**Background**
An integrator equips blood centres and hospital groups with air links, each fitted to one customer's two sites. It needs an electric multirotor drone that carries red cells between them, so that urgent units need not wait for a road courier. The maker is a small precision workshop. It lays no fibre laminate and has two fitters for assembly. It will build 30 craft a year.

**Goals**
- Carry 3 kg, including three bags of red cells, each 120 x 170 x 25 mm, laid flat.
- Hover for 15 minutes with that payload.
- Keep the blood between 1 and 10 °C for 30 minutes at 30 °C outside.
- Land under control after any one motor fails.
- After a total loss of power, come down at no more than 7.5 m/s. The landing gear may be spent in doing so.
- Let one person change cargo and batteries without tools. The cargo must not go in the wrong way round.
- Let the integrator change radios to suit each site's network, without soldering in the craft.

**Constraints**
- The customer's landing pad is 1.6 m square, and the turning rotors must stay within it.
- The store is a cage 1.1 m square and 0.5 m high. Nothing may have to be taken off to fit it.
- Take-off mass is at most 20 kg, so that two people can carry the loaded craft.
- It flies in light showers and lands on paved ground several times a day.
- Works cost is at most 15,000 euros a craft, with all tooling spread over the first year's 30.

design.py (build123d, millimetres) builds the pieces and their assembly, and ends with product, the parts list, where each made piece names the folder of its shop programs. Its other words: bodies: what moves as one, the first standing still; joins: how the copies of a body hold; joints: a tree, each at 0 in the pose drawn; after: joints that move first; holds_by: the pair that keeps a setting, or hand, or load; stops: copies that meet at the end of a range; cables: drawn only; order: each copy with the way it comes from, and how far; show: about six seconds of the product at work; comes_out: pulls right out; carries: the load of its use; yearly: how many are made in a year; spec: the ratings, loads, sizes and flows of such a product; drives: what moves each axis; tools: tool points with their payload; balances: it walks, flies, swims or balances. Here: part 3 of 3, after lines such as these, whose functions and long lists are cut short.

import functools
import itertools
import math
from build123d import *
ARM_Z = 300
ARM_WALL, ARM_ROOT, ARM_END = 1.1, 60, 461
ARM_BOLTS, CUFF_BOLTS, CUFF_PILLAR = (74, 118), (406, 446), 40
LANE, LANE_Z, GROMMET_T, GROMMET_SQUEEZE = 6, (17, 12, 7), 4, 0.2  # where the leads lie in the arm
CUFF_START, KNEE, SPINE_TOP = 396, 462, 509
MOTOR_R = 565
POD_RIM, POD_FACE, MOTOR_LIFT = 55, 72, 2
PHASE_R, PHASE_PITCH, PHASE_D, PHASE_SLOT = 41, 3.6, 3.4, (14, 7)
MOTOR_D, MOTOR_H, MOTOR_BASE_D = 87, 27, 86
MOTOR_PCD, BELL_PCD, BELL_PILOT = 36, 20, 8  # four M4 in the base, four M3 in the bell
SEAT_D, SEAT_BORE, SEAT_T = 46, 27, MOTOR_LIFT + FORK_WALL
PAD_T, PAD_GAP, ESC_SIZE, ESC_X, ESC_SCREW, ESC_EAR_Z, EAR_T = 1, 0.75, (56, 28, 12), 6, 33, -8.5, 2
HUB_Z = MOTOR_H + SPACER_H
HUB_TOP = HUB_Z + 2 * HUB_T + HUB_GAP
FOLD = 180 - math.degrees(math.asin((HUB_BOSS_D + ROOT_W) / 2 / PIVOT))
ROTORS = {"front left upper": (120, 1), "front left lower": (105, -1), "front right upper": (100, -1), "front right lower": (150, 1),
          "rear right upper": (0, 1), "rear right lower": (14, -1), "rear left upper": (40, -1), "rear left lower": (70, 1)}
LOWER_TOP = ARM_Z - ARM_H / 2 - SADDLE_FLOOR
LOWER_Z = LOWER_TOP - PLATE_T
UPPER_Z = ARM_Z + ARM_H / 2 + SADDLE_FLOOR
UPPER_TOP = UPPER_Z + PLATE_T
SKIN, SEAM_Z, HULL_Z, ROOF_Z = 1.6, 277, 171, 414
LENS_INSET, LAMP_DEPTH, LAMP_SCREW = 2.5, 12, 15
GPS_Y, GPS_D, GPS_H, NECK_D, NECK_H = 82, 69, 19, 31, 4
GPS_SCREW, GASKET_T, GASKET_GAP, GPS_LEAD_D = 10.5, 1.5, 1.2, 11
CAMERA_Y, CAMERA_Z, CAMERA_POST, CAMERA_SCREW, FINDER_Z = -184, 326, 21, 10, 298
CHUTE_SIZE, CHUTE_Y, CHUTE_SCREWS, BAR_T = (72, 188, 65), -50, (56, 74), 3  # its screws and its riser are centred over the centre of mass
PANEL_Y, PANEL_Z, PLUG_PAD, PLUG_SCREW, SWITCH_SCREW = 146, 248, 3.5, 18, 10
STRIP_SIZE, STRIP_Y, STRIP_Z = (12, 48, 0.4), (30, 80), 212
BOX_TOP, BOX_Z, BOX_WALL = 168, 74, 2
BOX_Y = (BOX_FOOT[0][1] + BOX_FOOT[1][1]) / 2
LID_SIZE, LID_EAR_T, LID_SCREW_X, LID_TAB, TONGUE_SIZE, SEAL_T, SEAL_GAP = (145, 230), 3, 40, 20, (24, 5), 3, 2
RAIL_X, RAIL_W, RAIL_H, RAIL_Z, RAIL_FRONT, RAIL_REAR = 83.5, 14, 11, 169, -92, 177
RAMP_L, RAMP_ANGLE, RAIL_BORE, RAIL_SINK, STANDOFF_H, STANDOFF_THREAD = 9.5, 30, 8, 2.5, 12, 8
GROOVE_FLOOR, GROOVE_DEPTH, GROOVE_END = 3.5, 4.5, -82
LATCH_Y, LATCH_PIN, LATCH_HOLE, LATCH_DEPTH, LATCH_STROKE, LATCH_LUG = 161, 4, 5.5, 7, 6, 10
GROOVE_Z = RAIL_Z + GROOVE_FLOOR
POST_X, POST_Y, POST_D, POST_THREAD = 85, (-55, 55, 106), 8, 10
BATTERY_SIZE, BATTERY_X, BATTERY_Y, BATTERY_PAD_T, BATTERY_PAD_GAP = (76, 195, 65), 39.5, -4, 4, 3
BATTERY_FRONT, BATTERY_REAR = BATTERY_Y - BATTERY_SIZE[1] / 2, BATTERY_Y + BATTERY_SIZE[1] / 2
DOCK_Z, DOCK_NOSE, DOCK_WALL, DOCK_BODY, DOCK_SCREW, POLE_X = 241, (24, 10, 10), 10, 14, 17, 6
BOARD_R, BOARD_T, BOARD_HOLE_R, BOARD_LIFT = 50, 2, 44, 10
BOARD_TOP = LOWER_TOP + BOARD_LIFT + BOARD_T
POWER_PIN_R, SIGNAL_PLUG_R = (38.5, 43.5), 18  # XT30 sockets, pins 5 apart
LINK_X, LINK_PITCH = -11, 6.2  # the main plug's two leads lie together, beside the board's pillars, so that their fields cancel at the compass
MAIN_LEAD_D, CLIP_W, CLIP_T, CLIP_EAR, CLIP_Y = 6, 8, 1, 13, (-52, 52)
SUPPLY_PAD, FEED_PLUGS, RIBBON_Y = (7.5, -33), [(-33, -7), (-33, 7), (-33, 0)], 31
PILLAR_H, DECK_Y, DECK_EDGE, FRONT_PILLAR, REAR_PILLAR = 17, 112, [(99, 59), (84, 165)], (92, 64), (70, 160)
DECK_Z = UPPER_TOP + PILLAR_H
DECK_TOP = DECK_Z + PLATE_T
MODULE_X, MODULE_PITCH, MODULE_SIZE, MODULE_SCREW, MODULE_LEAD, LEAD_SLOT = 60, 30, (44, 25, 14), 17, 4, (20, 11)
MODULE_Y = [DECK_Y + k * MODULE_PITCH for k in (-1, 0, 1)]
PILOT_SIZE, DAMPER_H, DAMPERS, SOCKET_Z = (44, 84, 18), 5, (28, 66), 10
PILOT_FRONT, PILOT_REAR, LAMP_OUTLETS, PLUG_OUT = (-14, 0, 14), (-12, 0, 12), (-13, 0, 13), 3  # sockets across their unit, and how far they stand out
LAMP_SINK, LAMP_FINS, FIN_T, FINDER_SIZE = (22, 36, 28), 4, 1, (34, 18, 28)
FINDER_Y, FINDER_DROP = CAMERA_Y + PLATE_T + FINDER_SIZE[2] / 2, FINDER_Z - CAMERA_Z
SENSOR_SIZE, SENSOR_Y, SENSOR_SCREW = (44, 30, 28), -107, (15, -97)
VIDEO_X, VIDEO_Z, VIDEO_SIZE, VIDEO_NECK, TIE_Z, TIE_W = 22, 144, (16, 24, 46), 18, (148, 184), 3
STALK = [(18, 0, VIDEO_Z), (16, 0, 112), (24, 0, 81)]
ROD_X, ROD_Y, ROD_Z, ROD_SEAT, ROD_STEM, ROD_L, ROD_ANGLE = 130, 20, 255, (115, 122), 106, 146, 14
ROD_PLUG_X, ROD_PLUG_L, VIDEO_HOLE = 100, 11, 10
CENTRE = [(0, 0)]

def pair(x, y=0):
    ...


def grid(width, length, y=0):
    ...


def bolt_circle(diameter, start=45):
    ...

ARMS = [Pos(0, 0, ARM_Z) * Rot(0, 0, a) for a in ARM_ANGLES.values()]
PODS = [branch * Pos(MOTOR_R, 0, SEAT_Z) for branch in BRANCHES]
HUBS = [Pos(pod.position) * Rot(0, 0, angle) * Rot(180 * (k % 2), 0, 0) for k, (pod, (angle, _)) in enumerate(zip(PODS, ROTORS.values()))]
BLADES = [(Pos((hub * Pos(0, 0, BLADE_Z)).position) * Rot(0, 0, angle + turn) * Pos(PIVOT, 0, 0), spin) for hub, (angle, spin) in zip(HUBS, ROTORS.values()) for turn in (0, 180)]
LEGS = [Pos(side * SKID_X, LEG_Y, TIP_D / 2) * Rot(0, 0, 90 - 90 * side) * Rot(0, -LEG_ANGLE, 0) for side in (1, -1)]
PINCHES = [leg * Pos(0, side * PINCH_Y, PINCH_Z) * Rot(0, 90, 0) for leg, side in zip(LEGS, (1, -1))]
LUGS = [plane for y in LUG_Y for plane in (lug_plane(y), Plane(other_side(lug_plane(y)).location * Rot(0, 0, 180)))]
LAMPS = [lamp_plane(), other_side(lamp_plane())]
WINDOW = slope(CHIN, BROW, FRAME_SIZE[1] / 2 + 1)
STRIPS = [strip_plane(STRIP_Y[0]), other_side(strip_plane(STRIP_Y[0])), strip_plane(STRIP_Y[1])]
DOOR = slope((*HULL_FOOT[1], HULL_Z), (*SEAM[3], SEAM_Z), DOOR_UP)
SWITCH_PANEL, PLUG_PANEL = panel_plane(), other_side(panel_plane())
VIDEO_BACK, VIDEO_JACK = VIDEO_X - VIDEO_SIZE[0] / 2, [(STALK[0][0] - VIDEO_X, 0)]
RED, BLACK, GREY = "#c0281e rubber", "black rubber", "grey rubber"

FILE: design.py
def lead(d, finish, corners, on=Location()):
    """A cable along straight runs, each corner rounded to a little over three diameters."""
    corners, radius = [(on * Pos(c)).position for c in corners], 3.2 * d
    ways = [(b - a).normalized() for a, b in zip(corners, corners[1:])]
    through = [(corners[0], ways[0])]
    for corner, a, b in zip(corners[1:], ways, ways[1:]):
        half = math.radians(a.get_angle(b)) / 2
        if half < 0.03:
            through.append((corner, (a + b).normalized()))
            continue
        through += [(corner - a * radius * math.tan(half), a), (corner + (b - a).normalized() * radius * (1 / math.cos(half) - 1), (a + b).normalized()), (corner + b * radius * math.tan(half), b)]
    through.append((corners[-1], ways[-1]))
    return {"d": d, "finish": finish, "through": [["frame", list(p), list(way)] for p, way in through]}


def twin(corners, apart):
    """Supply and return side by side."""
    return [lead(1.6, colour, [Vector(c) + Vector(apart) * side for c in corners]) for colour, side in ((RED, 1), (BLACK, -1))]


def arm_leads(arm, side):
    """Plus, minus and throttle from the board's sockets along one side of the arm to the upper (1) or lower (-1) speed controller."""
    board, esc, y, wide = BOARD_TOP - ARM_Z, MOTOR_R + ESC_X - ESC_SIZE[0] / 2, LANE * side, (LANE + 1.6) * side
    starts = [[(r, y, board), (r, y, z)] for r, z in zip(POWER_PIN_R, LANE_Z)]
    starts.append([(SIGNAL_PLUG_R, 2 * side, board), (SIGNAL_PLUG_R, 2 * side, LANE_Z[2]), (POWER_PIN_R[1] + 5, 2 * side, LANE_Z[2]), (ARM_ROOT - 2, y, LANE_Z[2])])
    leads = []
    for k, (d, colour) in enumerate([(3.2, RED), (3.2, BLACK), (2, GREY)]):
        layer = k if side > 0 else 2 - k
        cuff, pod = LANE_Z[layer], POD_FACE - 5 - 3.5 * layer
        run = [(ARM_BOLTS[1] + 20, y, LANE_Z[k]), (CUFF_START, y, cuff * side), (KNEE + 4, y, cuff * side), (KNEE + 1 + pod - cuff, wide, pod * side), (esc, wide, pod * side)]
        leads.append(lead(d, colour, [*starts[k], *run], arm))
    return leads


def phase_leads(pod):
    low = 2 - SEAT_T - PAD_GAP - ESC_SIZE[2]
    return [lead(PHASE_D, colour, [(-PHASE_R, k * PHASE_PITCH, 0), (-PHASE_R, k * PHASE_PITCH, low), (ESC_X - ESC_SIZE[0] / 2, k * PHASE_PITCH, low)], pod)
            for colour, k in ((BLACK, -1), (RED, 0), (BLACK, 1))]


def battery_leads():
    """From the outer poles of the battery sockets through the sensor to the board, and from the inner ones under the board to the main socket.
    None enters the packs' way in and out."""
    y, top, run, floor = BATTERY_FRONT - DOCK_WALL - DOCK_BODY + 5, DOCK_Z + DOCK_NOSE[1] / 2 + 1, BOARD_TOP + 20, LOWER_TOP + CLIP_T + MAIN_LEAD_D / 2
    (pad_x, pad_y), leads = SUPPLY_PAD, []
    for colour, other, side in ((RED, BLACK, -1), (BLACK, RED, 1)):
        outer, inner, lane, pole = side * (BATTERY_X + POLE_X), side * (BATTERY_X - POLE_X), LINK_X + side * LINK_PITCH / 2, PLUG_PANEL.from_local_coords((side * POLE_X, -6, -12.5))
        leads.append(lead(MAIN_LEAD_D, colour, [(outer, y, top), (outer, y, run), (side * SENSOR_SIZE[0] / 2, y + 4, run)]))
        leads.append(lead(MAIN_LEAD_D, colour, [(side * pad_x, SENSOR_Y + SENSOR_SIZE[1] / 2, run), (side * pad_x, pad_y, run), (side * pad_x, pad_y, BOARD_TOP)]))
        leads.append(lead(MAIN_LEAD_D, other, [(inner, y, top), (inner, y, floor), (lane, -65, floor), (lane, 60, floor), (lane, pole.Y - 30, floor + 15), (pole.X, pole.Y, floor + 15), pole]))
    return leads

def avionics_leads():
    z, side_x, front, rear = DECK_TOP + SOCKET_Z, PILOT_SIZE[0] / 2 + PLUG_OUT, DECK_Y - PILOT_SIZE[1] / 2 - PLUG_OUT, DECK_Y + PILOT_SIZE[1] / 2 + PLUG_OUT
    inner, outer, under, between = MODULE_X - MODULE_LEAD, MODULE_X + MODULE_LEAD, DECK_TOP - PLUG_OUT, UPPER_TOP + 6
    outlet_y, high, loop_y = MODULE_Y[0] - MODULE_SIZE[1] / 2 - PLUG_OUT, UPPER_Z - 4, rear + 20
    leads = [lead(3, GREY, [(side * (MODULE_X - MODULE_SIZE[0] / 2 - PLUG_OUT), y, z), (side * side_x, y, z)]) for side in (-1, 1) for y in MODULE_Y]
    # The converters' three feeds; the first rises through the upper plate's rear window
    ways = [[(-8, 40, high), (-8, 66, high - 3), (-40, 78, between + 1), (-inner, MODULE_Y[0], between + 1)],
            *[[(x, 50, high), (x, y, high), (-inner, y, high)] for x, y in zip((-24, -20), MODULE_Y[1:])]]
    leads += [lead(2.5, RED, [(*plug, BOARD_TOP), (*plug, high), *way, (-inner, y, under)]) for plug, way, y in zip(FEED_PLUGS, ways, MODULE_Y)]
    # Behind the flight controller: power sensor, throttle ribbon and arming switch
    sense, ribbon, arming = PILOT_REAR
    switch, sensed = SWITCH_PANEL.from_local_coords((0, 6, -SKIN - 4)), UPPER_Z - 6
    for d, x, way in ((2, sense, [(0, SENSOR_Y + SENSOR_SIZE[1] / 2 + PLUG_OUT, sensed), (0, 70, sensed), (sense, loop_y, sensed)]),
                      (3, ribbon, [(0, RIBBON_Y, BOARD_TOP), (0, RIBBON_Y, ARM_Z + 8), (ribbon, loop_y, ARM_Z + 8)]),
                      (2, arming, [switch, (switch.X, switch.Y, ARM_Z - 8), (50, switch.Y, ARM_Z - 8), (arming, loop_y, ARM_Z - 8)])):
        leads.append(lead(d, GREY, [*way, (x, loop_y, z), (x, rear, z)]))
    # In front of it: satellite antenna, parachute and landing camera
    gps, chute, finder = PILOT_FRONT
    beside, ahead = CHUTE_SIZE[0] / 2 + 8, CHUTE_Y - CHUTE_SIZE[1] / 2 - 14
    leads.append(lead(3, BLACK, [(gps, front, z), (gps, front - 12, z), (gps, front - 12, ROOF_Z - 20), (0, GPS_Y, ROOF_Z - 20), (0, GPS_Y, ROOF_Z + NECK_H + GASKET_GAP)]))
    leads += twin([(chute, front, z), (chute, CHUTE_Y + CHUTE_SIZE[1] / 2 + PLUG_OUT, z)], (1, 0, 0))
    leads.append(lead(2, GREY, [(finder, front, z), (finder, front - 12, z), (beside, front - 12, z), (beside, ahead + 8, CAMERA_Z + 10), (14, ahead - 4, FINDER_Z + 21), (0, FINDER_Y, FINDER_Z + 21),
                                (0, FINDER_Y, FINDER_Z + FINDER_SIZE[1] / 2 + PLUG_OUT)]))
    # Along the launcher to the lamps and the camera
    left, middle, right = [x - MODULE_X for x in LAMP_OUTLETS]
    for lamp, way in zip(LAMPS, ([(right, outlet_y, z), (right, ahead + 4, z + 12)], [(left, outlet_y, z), (left, -90, z)])):
        leads += twin([*way, lamp.offset(-LAMP_DEPTH - LAMP_SINK[2] - 10).origin, lamp.offset(-LAMP_DEPTH - EAR_T).origin], (0, 0, 1))
    leads.append(lead(2, BLACK, [(middle, outlet_y, z), (middle, -100, z - 10), (-beside, ahead, CAMERA_Z), (0, ahead, CAMERA_Z), (0, CAMERA_Y + PLUG_OUT, CAMERA_Z)]))

    def into_hull(x, y, level, drop):
        """From a socket under the deck, behind the rear arms and past the lower plate's edge."""
        return [(x, y, under), (x, y, level), *[(x + math.copysign(4, x), DECK_Y + 4, level)] * (y < DECK_Y), (*drop, level), (*drop, LOWER_Z - 14)]

    # Coax to the rod antenna and the three strip antennas; power and video to the transmitter
    leads.append(lead(2.5, BLACK, [*into_hull(outer, MODULE_Y[2], between, (95, 124)), (ROD_PLUG_X, ROD_Y + 40, ROD_Z), (ROD_PLUG_X, ROD_Y + ROD_PLUG_L, ROD_Z)]))
    for strip, way in zip(STRIPS, (into_hull(outer, MODULE_Y[1], between - 4, (99, 124)), into_hull(inner, MODULE_Y[1], between - 20, (-99, 126)), into_hull(outer, MODULE_Y[0], between, (99, 128)))):
        end = strip.origin + (Vector(0, 0, 1) - strip.z_dir * strip.z_dir.Z).normalized() * (STRIP_SIZE[1] / 2 - 2) + strip.z_dir * STRIP_SIZE[2]
        leads.append(lead(1.2, BLACK, [*way, end + Vector(0, 8, 14) + strip.z_dir * 6, end]))
    top = VIDEO_Z + VIDEO_SIZE[2] + VIDEO_NECK
    leads.append(lead(3, RED, [*into_hull(-outer, MODULE_Y[0], between, (-95, 123)), (-ROD_PLUG_X, ROD_Y, ROD_Z), (-ROD_X - 2, ROD_Y, ROD_Z),
                               *[(LEGS[1] * Pos(VIDEO_X, 0, top + rise)).position for rise in (22, 0)]]))
    return leads


# ---- Order of assembly

def copies(name, count, nth=0):
    """The nth set of so many copies of a piece."""
    return [f"{name}-{nth * count + k + 1}" for k in range(count)]


def toward(place, *way):
    """A direction of a placed piece in the product's frame."""
    place = place.location if isinstance(place, Plane) else place
    return list((place * Pos(*way)).position - place.position)


def put(names, way=(0, 0, 1), travel=80):
    return {"put": [names] if isinstance(names, str) else names, "from": list(way), "travel": travel}


def first(*names):
    return {"put": list(names)}


def group(name, *steps):
    return {"group": name, "steps": list(steps)}


BELOW, BEHIND, AHEAD = (0, 0, -1), (0, 1, 0), (0, -1, 0)


def branch_steps(k):
    """The lower branch goes on first and brings the cuff's pillars with it."""
    out, inward = toward(PODS[k], 0, 0, 1), toward(PODS[k], 0, 0, -1)
    motor = [f"Motor stator-{k + 1}", f"Motor winding-{k + 1}", *copies("Motor bearing", 2, k), f"Motor bell-{k + 1}"]
    screws, lower = put(copies("Cuff screw", 2, k), out, 30), k % 2
    return [group(f"branch {k + 1}", first(f"Fork shell-{k + 1}"), put(f"Phase grommet-{k + 1}", out), put(motor, out), put(copies("Motor screw", 4, k), inward, 100),
                  group(f"controller {k + 1}", first(f"Speed controller-{k + 1}"), put(f"Thermal pad-{k + 1}", out)), put(f"@controller {k + 1}", inward),
                  put(copies("Controller screw", 2, k), inward), put(f"Duct cover-{k + 1}", inward), *([put(copies("Cuff pillar", 2, k // 2), inward), screws] if lower else [])),
            put(f"@branch {k + 1}", out), *([] if lower else [screws])]


def arm_steps(k):
    return [group(f"arm {k + 1}", first(f"Arm-{k + 1}"), put(copies("Crush sleeve", 2, k)), *[put(f"Arm grommet-{2 * k + n}", toward(ARMS[k], way, 0, 0), 20) for n, way in ((1, -1), (2, 1))],
                  *branch_steps(2 * k + 1), *branch_steps(2 * k), put(POD_CAPS[2 * k], BELOW, 30), put(POD_CAPS[2 * k + 1], travel=30)),
            put(f"Root clamp-{2 * k + 1}"), put(f"@arm {k + 1}", travel=200), put(f"Root clamp-{2 * k + 2}")]


def socket_steps(k):
    return [group(f"socket {k + 1}", first(LEG_SOCKETS[k]), put(copies("Leg insert", 4, k)), put(f"Pinch insert-{k + 1}", toward(PINCHES[k], 0, 0, -1)),
                  put(f"Socket insert-{k + 1}", toward(LEGS[k], -1, 0, 0))),
            put(f"@socket {k + 1}", toward(LEGS[k], 0, 0, -1), 180)]


def leg_steps(k):
    out, inward, down = toward(LEGS[k], 1, 0, 0), toward(LEGS[k], -1, 0, 0), toward(LEGS[k], 0, 0, -1)
    return [group(f"leg {k + 1}", first(f"Tee half-{k + 1}"), put(copies("Tee nut", 5, k), out), put(f"Skid-{k + 1}", inward), put(f"Strut-{k + 1}", inward), put(f"Tee cap-{k + 1}", inward),
                  put(copies("Tee screw", 5, k), inward), put(f"Front skid tip-{k + 1}", AHEAD), put(f"Rear skid tip-{k + 1}", BEHIND)),
            put(f"@leg {k + 1}", down, 150), put(f"Socket screw-{k + 1}", out, 40), put(f"Pinch screw-{k + 1}", toward(PINCHES[k], 0, 0, 1), 30)]


def propeller_steps(k):
    out, back = toward(HUBS[k], 0, 0, 1), toward(HUBS[k], 0, 0, -1)
    washers = copies("Friction washer", 4, k)
    return [group(f"propeller {k + 1}", first(f"Hub body-{k + 1}"), put(washers[::2], out), put(BLADE_NAMES[2 * k:2 * k + 2], out), put(washers[1::2], out),
                  put(copies("Wave washer", 2, k), out), put(f"Hub plate-{k + 1}", out), put(copies("Pivot bolt", 2, k), out), put(copies("Pivot nut", 2, k), back)),
            put(f"Hub spacer-{k + 1}", out, 30), put(f"@propeller {k + 1}", out, 50), put(copies("Hub screw", 4, k), out, 40)]


BLADE_NAMES = [f"Blade {'CCW' if spin > 0 else 'CW'}-{sum(s == spin for _, s in BLADES[:k + 1])}" for k, (_, spin) in enumerate(BLADES)]
BLADE_BODIES = [f"{rotor} blade {n}" for rotor in ROTORS for n in (1, 2)]
LEG_SOCKETS = ["Right leg socket-1", "Left leg socket-1"]
POD_CAPS = [f"{level} pod cap-{k + 1}" for k in range(4) for level in ("Upper", "Lower")]
LATCHES = ["left latch", "right latch"]

ORDER = [
    first("Lower plate-1"), put(copies("Board pillar", 4)), put(copies("Board screw", 4), BELOW), put(copies("Tail pillar", 2)), put(copies("Deck screw", 2), BELOW),
    put(copies("Tray post", 6), BELOW), put(copies("Post screw", 6)), put(copies("Lead clip", 2)), put(copies("Clip screw", 2), BELOW), put(copies("Clip nut", 2)),
    *[step for k in range(4) for step in arm_steps(k)],
    group("upper plate", first("Upper plate-1"), put("Power sensor-1", BELOW), put(copies("Sensor screw", 2)), put(copies("Deck pillar", 2)), put(copies("Deck screw", 2, 1), BELOW)),
    put("@upper plate", travel=150),
    put(copies("Arm bolt", 4, 1), BELOW, 160), put(copies("Arm nut", 4, 1)), put("Distribution board-1"), put(copies("Board screw", 4, 1)),
    group("parachute", first("Parachute-1"), put(copies("Parachute bar", 2), BELOW), put(copies("Parachute screw", 4), BELOW)),
    put("@parachute", travel=150), put(copies("Arm bolt", 4), BELOW, 160), put(copies("Arm nut", 4)),
    group("tray", first("Battery tray-1"), put("Battery guide-1"), put(copies("Guide screw", 4), BELOW), put(copies("Battery socket", 2), AHEAD), put(copies("Battery socket screw", 4), AHEAD)),
    put("@tray", BELOW, 100), put(copies("Rail standoff", 6), BELOW),
    group("hull", first("Hull-1"), put(copies("Hull insert", 6)), *[put(f"Lug insert-{k + 1}", lug.z_dir) for k, lug in enumerate(LUGS)], put(copies("Door insert", 2), DOOR.z_dir),
          put("Main socket-1", -PLUG_PANEL.z_dir, 40), put(copies("Panel screw", 2), PLUG_PANEL.z_dir),
          put("Arming switch-1", -SWITCH_PANEL.z_dir, 40), put(copies("Switch screw", 2), SWITCH_PANEL.z_dir),
          put("Rod antenna-1", (1, 0, 0)), put("Antenna nut-1", (-1, 0, 0), 30), put("Antenna plug-1", (-1, 0, 0), 30), *[put(f"Strip antenna-{k + 1}", strip.z_dir, 30) for k, strip in enumerate(STRIPS)]),
    put("@hull", BELOW, 150), put(copies("Hull screw", 6)),
    *socket_steps(0), *socket_steps(1), put(copies("Leg bolt", 8)), *leg_steps(0), *leg_steps(1),
    put("Transmitter cradle-1", toward(LEGS[1], 1, 0, 0), 40), put("Video transmitter-1", toward(LEGS[1], 1, 0, 0), 40), {"put": copies("Cable tie", 2), "in_place": "tied"},
    put(["Video stalk-1", "Video antenna-1"], toward(LEGS[1], 0, 0, -1), 15),
    group("deck", first("Avionics deck-1"), put(copies("Damper", 4)), put("Flight controller-1"),
          put(["Converter 12 V-1", *copies("Converter 5 V", 2), "Cellular modem-1", "Receiver-1", "Telemetry radio-1"]), put(copies("Module screw", 12), BELOW)),
    put("@deck"), put(copies("Deck screw", 4, 1)),
    put("Tail cover-1", travel=150),
    group("canopy", first("Canopy-1"), put("Camera window-1", WINDOW.z_dir),
          *[step for k, lamp in enumerate(LAMPS) for step in (put(f"Headlight lens-{k + 1}", lamp.z_dir), put(f"Headlight-{k + 1}", -lamp.z_dir, 30), put(copies("Headlight screw", 2, k), -lamp.z_dir, 30))],
          group("camera", first("Camera bracket-1"), put("Camera-1", AHEAD), put(copies("Camera screw", 2), BEHIND), put("Landing camera-1", BEHIND), put(copies("Camera screw", 2, 1), AHEAD)),
          put("@camera", BEHIND, 350), put(copies("Bracket screw", 2), BEHIND, 320),
          put("Antenna gasket-1"), put("Satellite antenna-1"), put(copies("Antenna screw", 2), BELOW, 160)),
    put("@canopy", travel=160), *[put(f"Canopy screw-{k + 1}", lug.z_dir, 20) for k, lug in enumerate(LUGS)],
    group("hatch", first("Parachute hatch-1"), put("Vent mesh-1", BELOW)), put("@hatch"),
    put(["Right rail-1", "Left rail-1"], BELOW, 40), put(copies("Rail screw", 6), BELOW, 40),
    put(copies("Battery", 2), BEHIND, 350),
    group("door", first("Battery door-1"), put(copies("Battery pad", 2), AHEAD)), put("@door", BEHIND, 150), put(copies("Thumb screw", 2), DOOR.z_dir),
    *[step for k in range(8) for step in propeller_steps(k)],
    group("box", first("Cargo box-1"), put(copies("Latch insert", 2), BELOW), put(copies("Lid insert", 2)), put("Box liner-1", travel=110), put([*copies("Cold pack", 2), "Logger-1"], travel=110),
          group("lid", first("Box lid-1"), put("Lid pad-1", BELOW), put("Lid gasket-1", BELOW)), {"put": ["@lid"], "path": [[0, TONGUE_SIZE[1] + 1, 0], [0, 0, 40]]}, put(copies("Thumb screw", 2, 1))),
    put("@box", BEHIND, 350), *[put([f"Latch body-{n}", f"Latch pin-{n}"], BELOW) for n in (1, 2)],
    put("Main plug-1", PLUG_PANEL.z_dir, 40),
]

# ---- Pieces

CARBON, YELLOW, DARK_GREY, ANODISED = "#1d1e20 paint", "#f5cf2e paint", "#45484d paint", "black anodised aluminium"
MADE = {"Lower plate": ANODISED, "Upper plate": ANODISED, "Root clamp": ANODISED, "Arm": CARBON, "Crush sleeve": "aluminium", "Arm grommet": "black rubber", "Fork shell": CARBON, "Duct cover": CARBON,
        "Upper pod cap": CARBON, "Lower pod cap": "#4a7fd6 paint", "Hub spacer": "aluminium", "Hub body": ANODISED, "Hub plate": ANODISED,
        "Distribution board": "green plastic", "Avionics deck": "black plastic", "Parachute bar": ANODISED,
        "Tray post": "aluminium", "Battery tray": "aluminium", "Battery guide": "white plastic", "Battery pad": "black rubber", "Right rail": "black plastic", "Left rail": "black plastic", "Hull": DARK_GREY,
        "Battery door": DARK_GREY, "Canopy": YELLOW, "Tail cover": YELLOW, "Parachute hatch": YELLOW, "Headlight lens": "white plastic", "Camera window": "#20242e plastic",
        "Camera bracket": ANODISED, "Antenna gasket": "black rubber", "Right leg socket": DARK_GREY, "Left leg socket": DARK_GREY, "Strut": CARBON, "Tee half": DARK_GREY, "Tee cap": DARK_GREY, "Skid": CARBON,
        "Transmitter cradle": "black plastic", "Cargo box": DARK_GREY, "Box liner": "white plastic", "Lid gasket": "grey rubber", "Lid pad": "white plastic", "Box lid": DARK_GREY}
# Liner and lid pad are rigid closed-cell foam; battery pad, arm grommet and lid gasket are soft foam, all under one name
GRADES = {"aluminium 7075-T6": ["Lower plate", "Upper plate", "Hub body", "Hub plate", "Camera bracket", "Parachute bar", "Strut", "Skid"],
          "aluminium 6061-T6": ["Root clamp", "Crush sleeve", "Hub spacer", "Tray post"], "aluminium 6063-T6": ["Arm"], "aluminium A356": ["Fork shell"],
          "aluminium 5052-H32": ["Battery tray", "Duct cover"], "FR4": ["Distribution board"], "phenolic laminate": ["Avionics deck"], "acetal (POM)": ["Right rail", "Left rail"],
          "PA12": ["Upper pod cap", "Lower pod cap", "Hull", "Canopy", "Tail cover", "Parachute hatch", "Right leg socket", "Left leg socket", "Tee half", "Tee cap", "Transmitter cradle",
                   "Cargo box", "Box lid", "Battery guide", "Battery door"],
          "acrylic": ["Headlight lens", "Camera window"], "foam": ["Arm grommet", "Battery pad", "Box liner", "Lid pad", "Lid gasket"], "rubber EPDM": ["Antenna gasket"]}
MATERIAL = {name: grade for grade, names in GRADES.items() for name in names}
STANDARD = {"ISO4762 M4x65": ["Arm bolt"], "ISO10511 M4": ["Arm nut", "Pivot nut"], "ISO10511 M3": ["Tee nut", "Clip nut"], "ISO10642 M4x10": ["Motor screw"], "ISO10642 M3x12": ["Cuff screw"],
            "TAPPING 2.9x9.5": ["Headlight screw", "Bracket screw", "Guide screw", "Battery socket screw"], "ISO7380 M3x25": ["Hub screw", "Socket screw", "Tee screw"],
            "ISO7380 M3x6": ["Board screw", "Sensor screw", "Module screw", "Switch screw", "Camera screw"],
            "ISO7380 M3x8": ["Controller screw", "Panel screw", "Deck screw", "Hull screw", "Canopy screw"],
            "ISO7380 M4x10": ["Parachute screw", "Post screw", "Leg bolt"], "ISO7380 M4x16": ["Rail screw"], "ISO4762 M3x12": ["Antenna screw", "Pinch screw", "Clip screw"],
            "INSERT M3x5": ["Hull insert", "Lug insert", "Door insert", "Lid insert", "Pinch insert", "Socket insert"], "INSERT M4x8": ["Leg insert"], "INSERT M6x10": ["Latch insert"]}


def tapped(points, d, z0, z1):
    return [{"male": False, "d": d, "pitch": {3: 0.5, 4: 0.7, 6: 1, 6.35: 0.706}[d], "from": [x, y, z0], "to": [x, y, z1]} for x, y in points]


def male(d, z0, z1, points=CENTRE):
    return [{**thread, "male": True} for thread in tapped(points, d, z0, z1)]


def bought(name, grams, finish="black plastic", material=None, threads=None, **more):
    return {"bought": name, "grams": grams, "finish": finish, **({"material": material} if material else {}), **({"threads": threads} if threads else {}), **more}


MOTOR = "brushless outrunner motor 87 x 27, 36N42P, 120 rpm/V, 48 V 900 W"
PLUNGER = "spring index plunger M6, pin 4, stroke 6, without rest position"
MAIN_PLUG = "anti-spark loop plug and socket 60 V 150 A"
VIDEO_ANTENNA = "5.8 GHz mushroom antenna on semi-rigid coax"
MODULE_THREADS = tapped(pair(MODULE_SCREW), 3, 0, 6)
BOUGHT = {
    "Motor stator": bought(MOTOR, 88, "#151517 paint", "aluminium", tapped(bolt_circle(MOTOR_PCD), 4, 0, 7)),
    "Motor winding": bought(MOTOR, 50, "copper", "copper"),
    "Motor bearing": bought(MOTOR, 7, "steel", "steel"),
    "Motor bell": bought(MOTOR, 88, "#151517 paint", "aluminium", tapped(bolt_circle(BELL_PCD), 3, MOTOR_H, 21.5)),
    "Speed controller": bought("potted IP67 brushless speed controller (ESC) 80 V 40 A, stops braking above 55 V", 52),
    "Thermal pad": bought("adhesive thermal pad 52 x 26 x 1", 4, "grey rubber", "silicone"),
    "Phase grommet": bought("rubber grommet for three leads, slot 14 x 7", 0.4, "black rubber", "rubber EPDM"),
    "Cuff pillar": bought("aluminium hexagon pillar M3 x 40", 2.2, "aluminium", "aluminium", tapped(CENTRE, 3, 0, CUFF_PILLAR)),
    "Blade CCW": bought("carbon folding propeller blade 22.4 x 8, anticlockwise", 28, "#232427 plastic"),
    "Blade CW": bought("carbon folding propeller blade 22.4 x 8, clockwise", 28, "#232427 plastic"),
    "Friction washer": bought("nylon thrust washer for folding blades 18 x 5.3 x 0.5", 0.15, material="PA6"),
    "Wave washer": bought("disc spring washer DIN 2093 C 10, 5.2 x 10 x 0.25, free height 0.55, 44 N at 0.4", 0.1, "stainless steel", "stainless spring steel 301"),
    "Pivot bolt": bought("low-head shoulder screw 5 x 12, M4, hardened and ground", 3.6, "blackened steel", "steel", male(4, HUB_Z - HUB_TOP, HUB_Z - HUB_TOP - 7)),
    "Lead clip": bought("nylon P-clip for two cables of 6 mm", 0.6, material="PA6"),
    "Board pillar": bought("aluminium hexagon pillar M3 x 10", 0.6, "aluminium", "aluminium", tapped(CENTRE, 3, 0, BOARD_LIFT)),
    "Deck pillar": bought("aluminium hexagon pillar M3 x 17", 1, "aluminium", "aluminium", tapped(CENTRE, 3, 0, PILLAR_H)),
    "Tail pillar": bought("aluminium hexagon pillar M3 x 70", 4, "aluminium", "aluminium", tapped(CENTRE, 3, 0, DECK_Z - LOWER_TOP)),
    "Power sensor": bought("power module 80 V with 200 A Hall current sensor and 150 A fuse", 70, threads=tapped(pair(SENSOR_SCREW[0], SENSOR_SCREW[1] - SENSOR_Y), 3, 0, -6)),
    "Damper": bought("self-adhesive gel damper 12 x 12 x 5", 0.8, "grey rubber", "silicone"),
    "Flight controller": bought("flight controller 5 V 3 W with gyroscopes, compass and barometer", 75, "#e2681c plastic"),
    "Converter 12 V": bought("DC-DC converter 80 V to 12 V 5 A with lamp switch and video loop-through", 28, "aluminium", threads=MODULE_THREADS),
    "Converter 5 V": bought("DC-DC converter 80 V to 5 V 5 A", 24, "aluminium", threads=MODULE_THREADS),
    "Cellular modem": bought("LTE modem with identification beacon 5 V 3 W", 25, threads=MODULE_THREADS),
    "Receiver": bought("2.4 GHz diversity control receiver 5 V 0.5 W", 14, threads=MODULE_THREADS),
    "Telemetry radio": bought("868 MHz telemetry radio 5 V 4 W", 20, threads=MODULE_THREADS),
    "Parachute": bought("rescue parachute 3 m2 for 18 kg in a gas launcher, with trigger and its own cell", 650, threads=tapped(grid(*CHUTE_SCREWS), 4, 0, 10)),
    "Battery": bought("hard-cased slide-in lithium battery pack 6S 22.2 V 20 Ah 200 A with protection board, balancer and thermistor", 2250, "#b9bcc2 plastic"),
    "Battery socket": bought("keyed blind-mate blade socket 60 V 150 A", 18),
    "Rail standoff": bought("steel hexagon standoff M4 x 12, male and female", 3.7, "zinc steel", "steel",
                            tapped(CENTRE, 4, 0, STANDOFF_THREAD + 1) + male(4, STANDOFF_H, STANDOFF_H + STANDOFF_THREAD)),
    "Thumb screw": bought("knurled thumb screw DIN 464 M3x8 with locking patch", 3, "steel", "steel", male(3, 0, -8)),
    "Main socket": bought(MAIN_PLUG, 22, threads=tapped(pair(PLUG_SCREW), 3, 0, -6)),
    "Main plug": bought(MAIN_PLUG, 18, "#c0281e plastic"),
    "Arming switch": bought("arming push switch 5 V with lamp", 4, threads=tapped(pair(SWITCH_SCREW), 3, 0, -6)),
    "Rod antenna": bought("868 MHz elbow rod antenna, SMA bulkhead", 18, threads=[{"male": True, "d": 6.35, "pitch": 0.706, "from": [ROD_SEAT[1] - ROD_X, 0, 0], "to": [ROD_STEM - ROD_X, 0, 0]}]),
    "Antenna nut": bought("SMA nut 1/4-36", 0.5, "brass", "brass", tapped(CENTRE, 6.35, 0, 2.5)),
    "Antenna plug": bought("right-angle SMA plug", 4, "brass", "brass", [{"male": False, "d": 6.35, "pitch": 0.706, "from": [5, 0, 0], "to": [0, 0, 0]}]),
    "Strip antenna": bought("self-adhesive wideband strip antenna 48 x 12 on coax", 1),
    "Vent mesh": bought("self-adhesive water-repellent polyester vent mesh 70 x 14", 0.3, material="PET"),
    "Headlight": bought("white LED lamp 12 V 3 W on a finned heat sink of 11 K/W", 18, ANODISED),
    "Camera": bought("video camera module 12 V 2 W", 35, threads=tapped(pair(CAMERA_SCREW), 3, 0, -6)),
    "Landing camera": bought("smart camera with laser rangefinder, reports height and place of a landing marker, 5 V 1.5 W", 25, threads=tapped(pair(CAMERA_SCREW), 3, 0, 6)),
    "Satellite antenna": bought("GNSS receiver with antenna and compass 5 V 1 W", 50, "#2b2b2d plastic", threads=tapped(pair(GPS_SCREW), 3, 0, 7)),
    "Front skid tip": bought("rubber end cap for 14 mm tube, red", 14, "#e03a3e rubber", "rubber EPDM"),
    "Rear skid tip": bought("rubber end cap for 14 mm tube, black", 14, "black rubber", "rubber EPDM"),
    "Video transmitter": bought("5.8 GHz video transmitter 12 V 4 W", 28, threads=male(6.35, 0, -7.5, VIDEO_JACK)),
    "Video stalk": bought(VIDEO_ANTENNA, 5, "white plastic", threads=tapped([STALK[0][:2]], 6.35, VIDEO_Z - 1, VIDEO_Z - 8)),
    "Video antenna": bought(VIDEO_ANTENNA, 6),
    "Cable tie": bought("cable tie 3 x 150", 0.5, material="PA6", flexible=True),
    "Cold pack": bought("phase-change cold pack, 4 C", 90, "#7fb6e6 plastic"),
    "Logger": bought("wireless temperature and shock logger with its own cell", 8, "white plastic"),
    "Latch body": bought(PLUNGER, 4, "stainless steel", "stainless steel 303", male(6, 0, LATCH_LUG)),
    "Latch pin": bought(PLUNGER, 4),
}

JOINS = [
    *[[f"Fork shell-{k + 1}", f"Arm-{k // 2 + 1}", "glue"] for k in range(8)],
    *[[*copies("Fork shell", 2, k), "glue"] for k in range(4)],
    *[[name, f"Arm-{k + 1}", "glue"] for k in range(4) for name in copies("Crush sleeve", 2, k) + copies("Arm grommet", 2, k)],
    *[[name, f"Fork shell-{k + 1}", how] for k in range(8) for name, how in ((f"Phase grommet-{k + 1}", "snap"), (f"Duct cover-{k + 1}", "glue"), (POD_CAPS[k], "snap"))],
    *[[f"Thermal pad-{k + 1}", f"Speed controller-{k + 1}", "glue"] for k in range(8)],
    *[[name, other, "glue"] for name in copies("Damper", 4) for other in ("Avionics deck-1", "Flight controller-1")],
    *[[name, "Hull-1", "press"] for name in copies("Hull insert", 6) + copies("Lug insert", 6) + copies("Door insert", 2)],
    *[[name, "Hull-1", "glue"] for name in copies("Strip antenna", 3)],
    *[[name, LEG_SOCKETS[k], "press"] for k in range(2) for name in [*copies("Leg insert", 4, k), f"Pinch insert-{k + 1}", f"Socket insert-{k + 1}"]],
    *[[f"Strut-{k + 1}", name, "clamp"] for k in range(2) for name in (LEG_SOCKETS[k], f"Tee half-{k + 1}", f"Tee cap-{k + 1}")],
    *[[f"{end} skid tip-{n}", f"Skid-{n}", "press"] for n in (1, 2) for end in ("Front", "Rear")],
    *[[tie, name, "tie"] for tie in copies("Cable tie", 2) for name in ("Strut-2", "Video transmitter-1")],
    ["Transmitter cradle-1", "Video transmitter-1", "glue"], *[[name, "Battery door-1", "glue"] for name in copies("Battery pad", 2)],
    *[[name, "Canopy-1", "glue"] for name in ("Headlight lens-1", "Headlight lens-2", "Camera window-1")], ["Vent mesh-1", "Parachute hatch-1", "glue"], ["Parachute hatch-1", "Canopy-1", "snap"],
    *[[name, "Cargo box-1", "press"] for name in copies("Latch insert", 2) + copies("Lid insert", 2)],
    ["Box liner-1", "Cargo box-1", "rests"], ["Lid pad-1", "Box lid-1", "glue"], ["Lid gasket-1", "Lid pad-1", "glue"],
    *[[name, "Box liner-1", "rests"] for name in ("Cold pack-1", "Cold pack-2", "Logger-1")],
]

BOX_TRAVEL = RAIL_REAR - GROOVE_END + 10

product = {
    "name": "Blood transport drone, coaxial X8",
    "yearly": 30,
    "pieces": {**{name: {"folder": name.lower().replace(" ", "_"), "material": MATERIAL[name], "finish": finish} for name, finish in MADE.items()},
               **{name: {"bought": size} for size, names in STANDARD.items() for name in names}, **BOUGHT},
    "bodies": {
        "frame": ["Lower plate-1"],
        **{rotor: [name for piece, count in (("Motor bell", 1), ("Hub spacer", 1), ("Hub body", 1), ("Hub plate", 1), ("Hub screw", 4), ("Friction washer", 4), ("Wave washer", 2),
                                             ("Pivot bolt", 2), ("Pivot nut", 2))
                   for name in copies(piece, count, k)] for k, rotor in enumerate(ROTORS)},
        **{body: [name] for body, name in zip(BLADE_BODIES, BLADE_NAMES)},
        "box": ["Cargo box-1", "Box liner-1", "Lid gasket-1", "Lid pad-1", "Box lid-1", "Logger-1", *copies("Cold pack", 2), *copies("Latch insert", 2), *copies("Latch body", 2),
                *copies("Lid insert", 2), *copies("Thumb screw", 2, 1)],
        **{latch: [f"Latch pin-{k + 1}"] for k, latch in enumerate(LATCHES)},
    },
    "joins": JOINS,
    "joints": [
        *[{"name": rotor, "type": "hinge", "on": "frame", "moves": rotor, "at": list(pod.position), "axis": [0, 0, spin]} for pod, (rotor, (_, spin)) in zip(PODS, ROTORS.items())],
        *[{"name": body, "type": "hinge", "on": list(ROTORS)[k // 2], "moves": body, "at": list(BLADES[k][0].position), "axis": [0, 0, 1], "range": [-FOLD, FOLD],
           "holds_by": [f"Friction washer-{2 * k + 2}", BLADE_NAMES[k]]} for k, body in enumerate(BLADE_BODIES)],
        {"name": "box", "type": "slide", "on": "frame", "moves": "box", "at": [0, BOX_Y, GROOVE_Z], "axis": [0, 1, 0], "range": [0, BOX_TRAVEL], "comes_out": True,
         "after": {latch: LATCH_STROKE for latch in LATCHES}, "holds_by": ["Latch pin-2", "Right rail-1"]},
        *[{"name": latch, "type": "slide", "on": "box", "moves": latch, "at": [x, y, BOX_TOP], "axis": [0, 0, -1], "range": [0, LATCH_STROKE], "holds_by": [f"Latch body-{k + 1}", f"Latch pin-{k + 1}"]}
          for k, (latch, (x, y)) in enumerate(zip(LATCHES, pair(POST_X, LATCH_Y)))],
    ],
    "stops": [{"joint": "box", "at": 0, "between": ["Cargo box-1", "Right rail-1"]},
              *[{"joint": latch, "at": end, "between": [f"Latch pin-{k + 1}", f"Latch body-{k + 1}"]} for k, latch in enumerate(LATCHES) for end in (0, LATCH_STROKE)]],
    # Direct drive at 0.08 N m an ampere: 4,200 rpm and 42 N of thrust at most, of which a coaxial pair loses 15%. At 17.2 kg it hovers at 3,230 rpm and 0.9 N m,
    #   and its full thrust is 1.7 times its weight; empty it hovers at 2,930 rpm. Arm and fork ring at about 22, 40, 74 and 130 Hz, clear of these 49 to 54 Hz.
    "drives": [{"joint": rotor, "by": [f"Motor stator-{k + 1}", f"Motor bell-{k + 1}"], "rated": 1.0, "peak": 1.5, "speed": 25200, "brake": False} for k, rotor in enumerate(ROTORS)],
    # Beside its cold packs the hold is 122 x 174 x 82 clear, for three bags of red cells of 120 x 170 x 25; frame and drives are rated for 3 kg
    "tools": [{"on": "Cargo box-1", "at": [0, BOX_Y, (BOX_Z + BOX_TOP) / 2], "payload_kg": 3}],
    "balances": True,
    "carries": [{"on": ["Box liner-1"], "newtons": 30}],
    # 44.4 V rail: two 6S 20 Ah packs, each on a blind-mate socket, in series through the main plug; then the 150 A fuse and current sensor, and ring lugs on the distribution board;
    #   63 A in hover, 140 A peak; 8 AWG (d 6). Its surge clamp conducts from 57 V, and all that hangs on the rail is rated for 80 V.
    #   Each motor: a 30 A fuse and an XT30 socket on the board, a 14 AWG pair (d 3.2) for 17.5 A peak, throttle over a twisted pair (d 2), its own 40 A speed controller in the pod,
    #   and three phase leads (d 3.4). There is no brake or encoder: the controllers read the back voltage and brake electrically.
    # 5 V rails: two converters of 5 A, each fed through a 3 A fuse of its own (two cores, d 2.5), each to a power input of the flight controller. Its multicore leads (d 2, d 3)
    #   supply and read modem and receiver (coax to the strip antennas in the hull), telemetry radio (coax to the rod antenna), satellite antenna, landing camera and current sensor;
    #   one ribbon takes the eight throttles to the board.
    # 12 V rail: one converter of 5 A, with its own 3 A fuse, to both headlights (two cores each), the camera and the video transmitter (power and video, three cores); 1 A in all.
    # Stop: the arming switch, the radio stop command and the parachute's trigger each cut all throttles at the flight controller; pulling the main plug opens the 44.4 V rail.
    "cables": [*[c for arm in ARMS for side in (1, -1) for c in arm_leads(arm, side)], *[c for pod in PODS for c in phase_leads(pod)], *battery_leads(), *avionics_leads()],
    "order": ORDER,
    "show": [{"move": {latch: LATCH_STROKE for latch in LATCHES}, "seconds": 0.3}, {"move": {"box": 180}, "seconds": 0.9}, {"move": {"box": 0}, "seconds": 0.9},
             {"move": {latch: 0 for latch in LATCHES}, "seconds": 0.3}, {"light": True, "seconds": 0.4}, {"move": {rotor: 2160 for rotor in ROTORS}, "seconds": 3.5, "steady": True}],
    # The mass is an estimate: 15.7 kg at take-off, less 3 kg of cargo
    # Watts and hours are those of a hover with 3 kg aboard, on 80% of the packs' 888 Wh
    # The loads are one arm's full thrust, which in flight works against the craft's mass and not against its legs
    "spec": {"grams": 12700, "volts": 44.4, "watts": 2800, "run_hours": 0.25,
             "loads": [{"on": name, "newtons": 42, "way": [0, 0, 1]} for name in copies("Motor stator", 2)]},
}
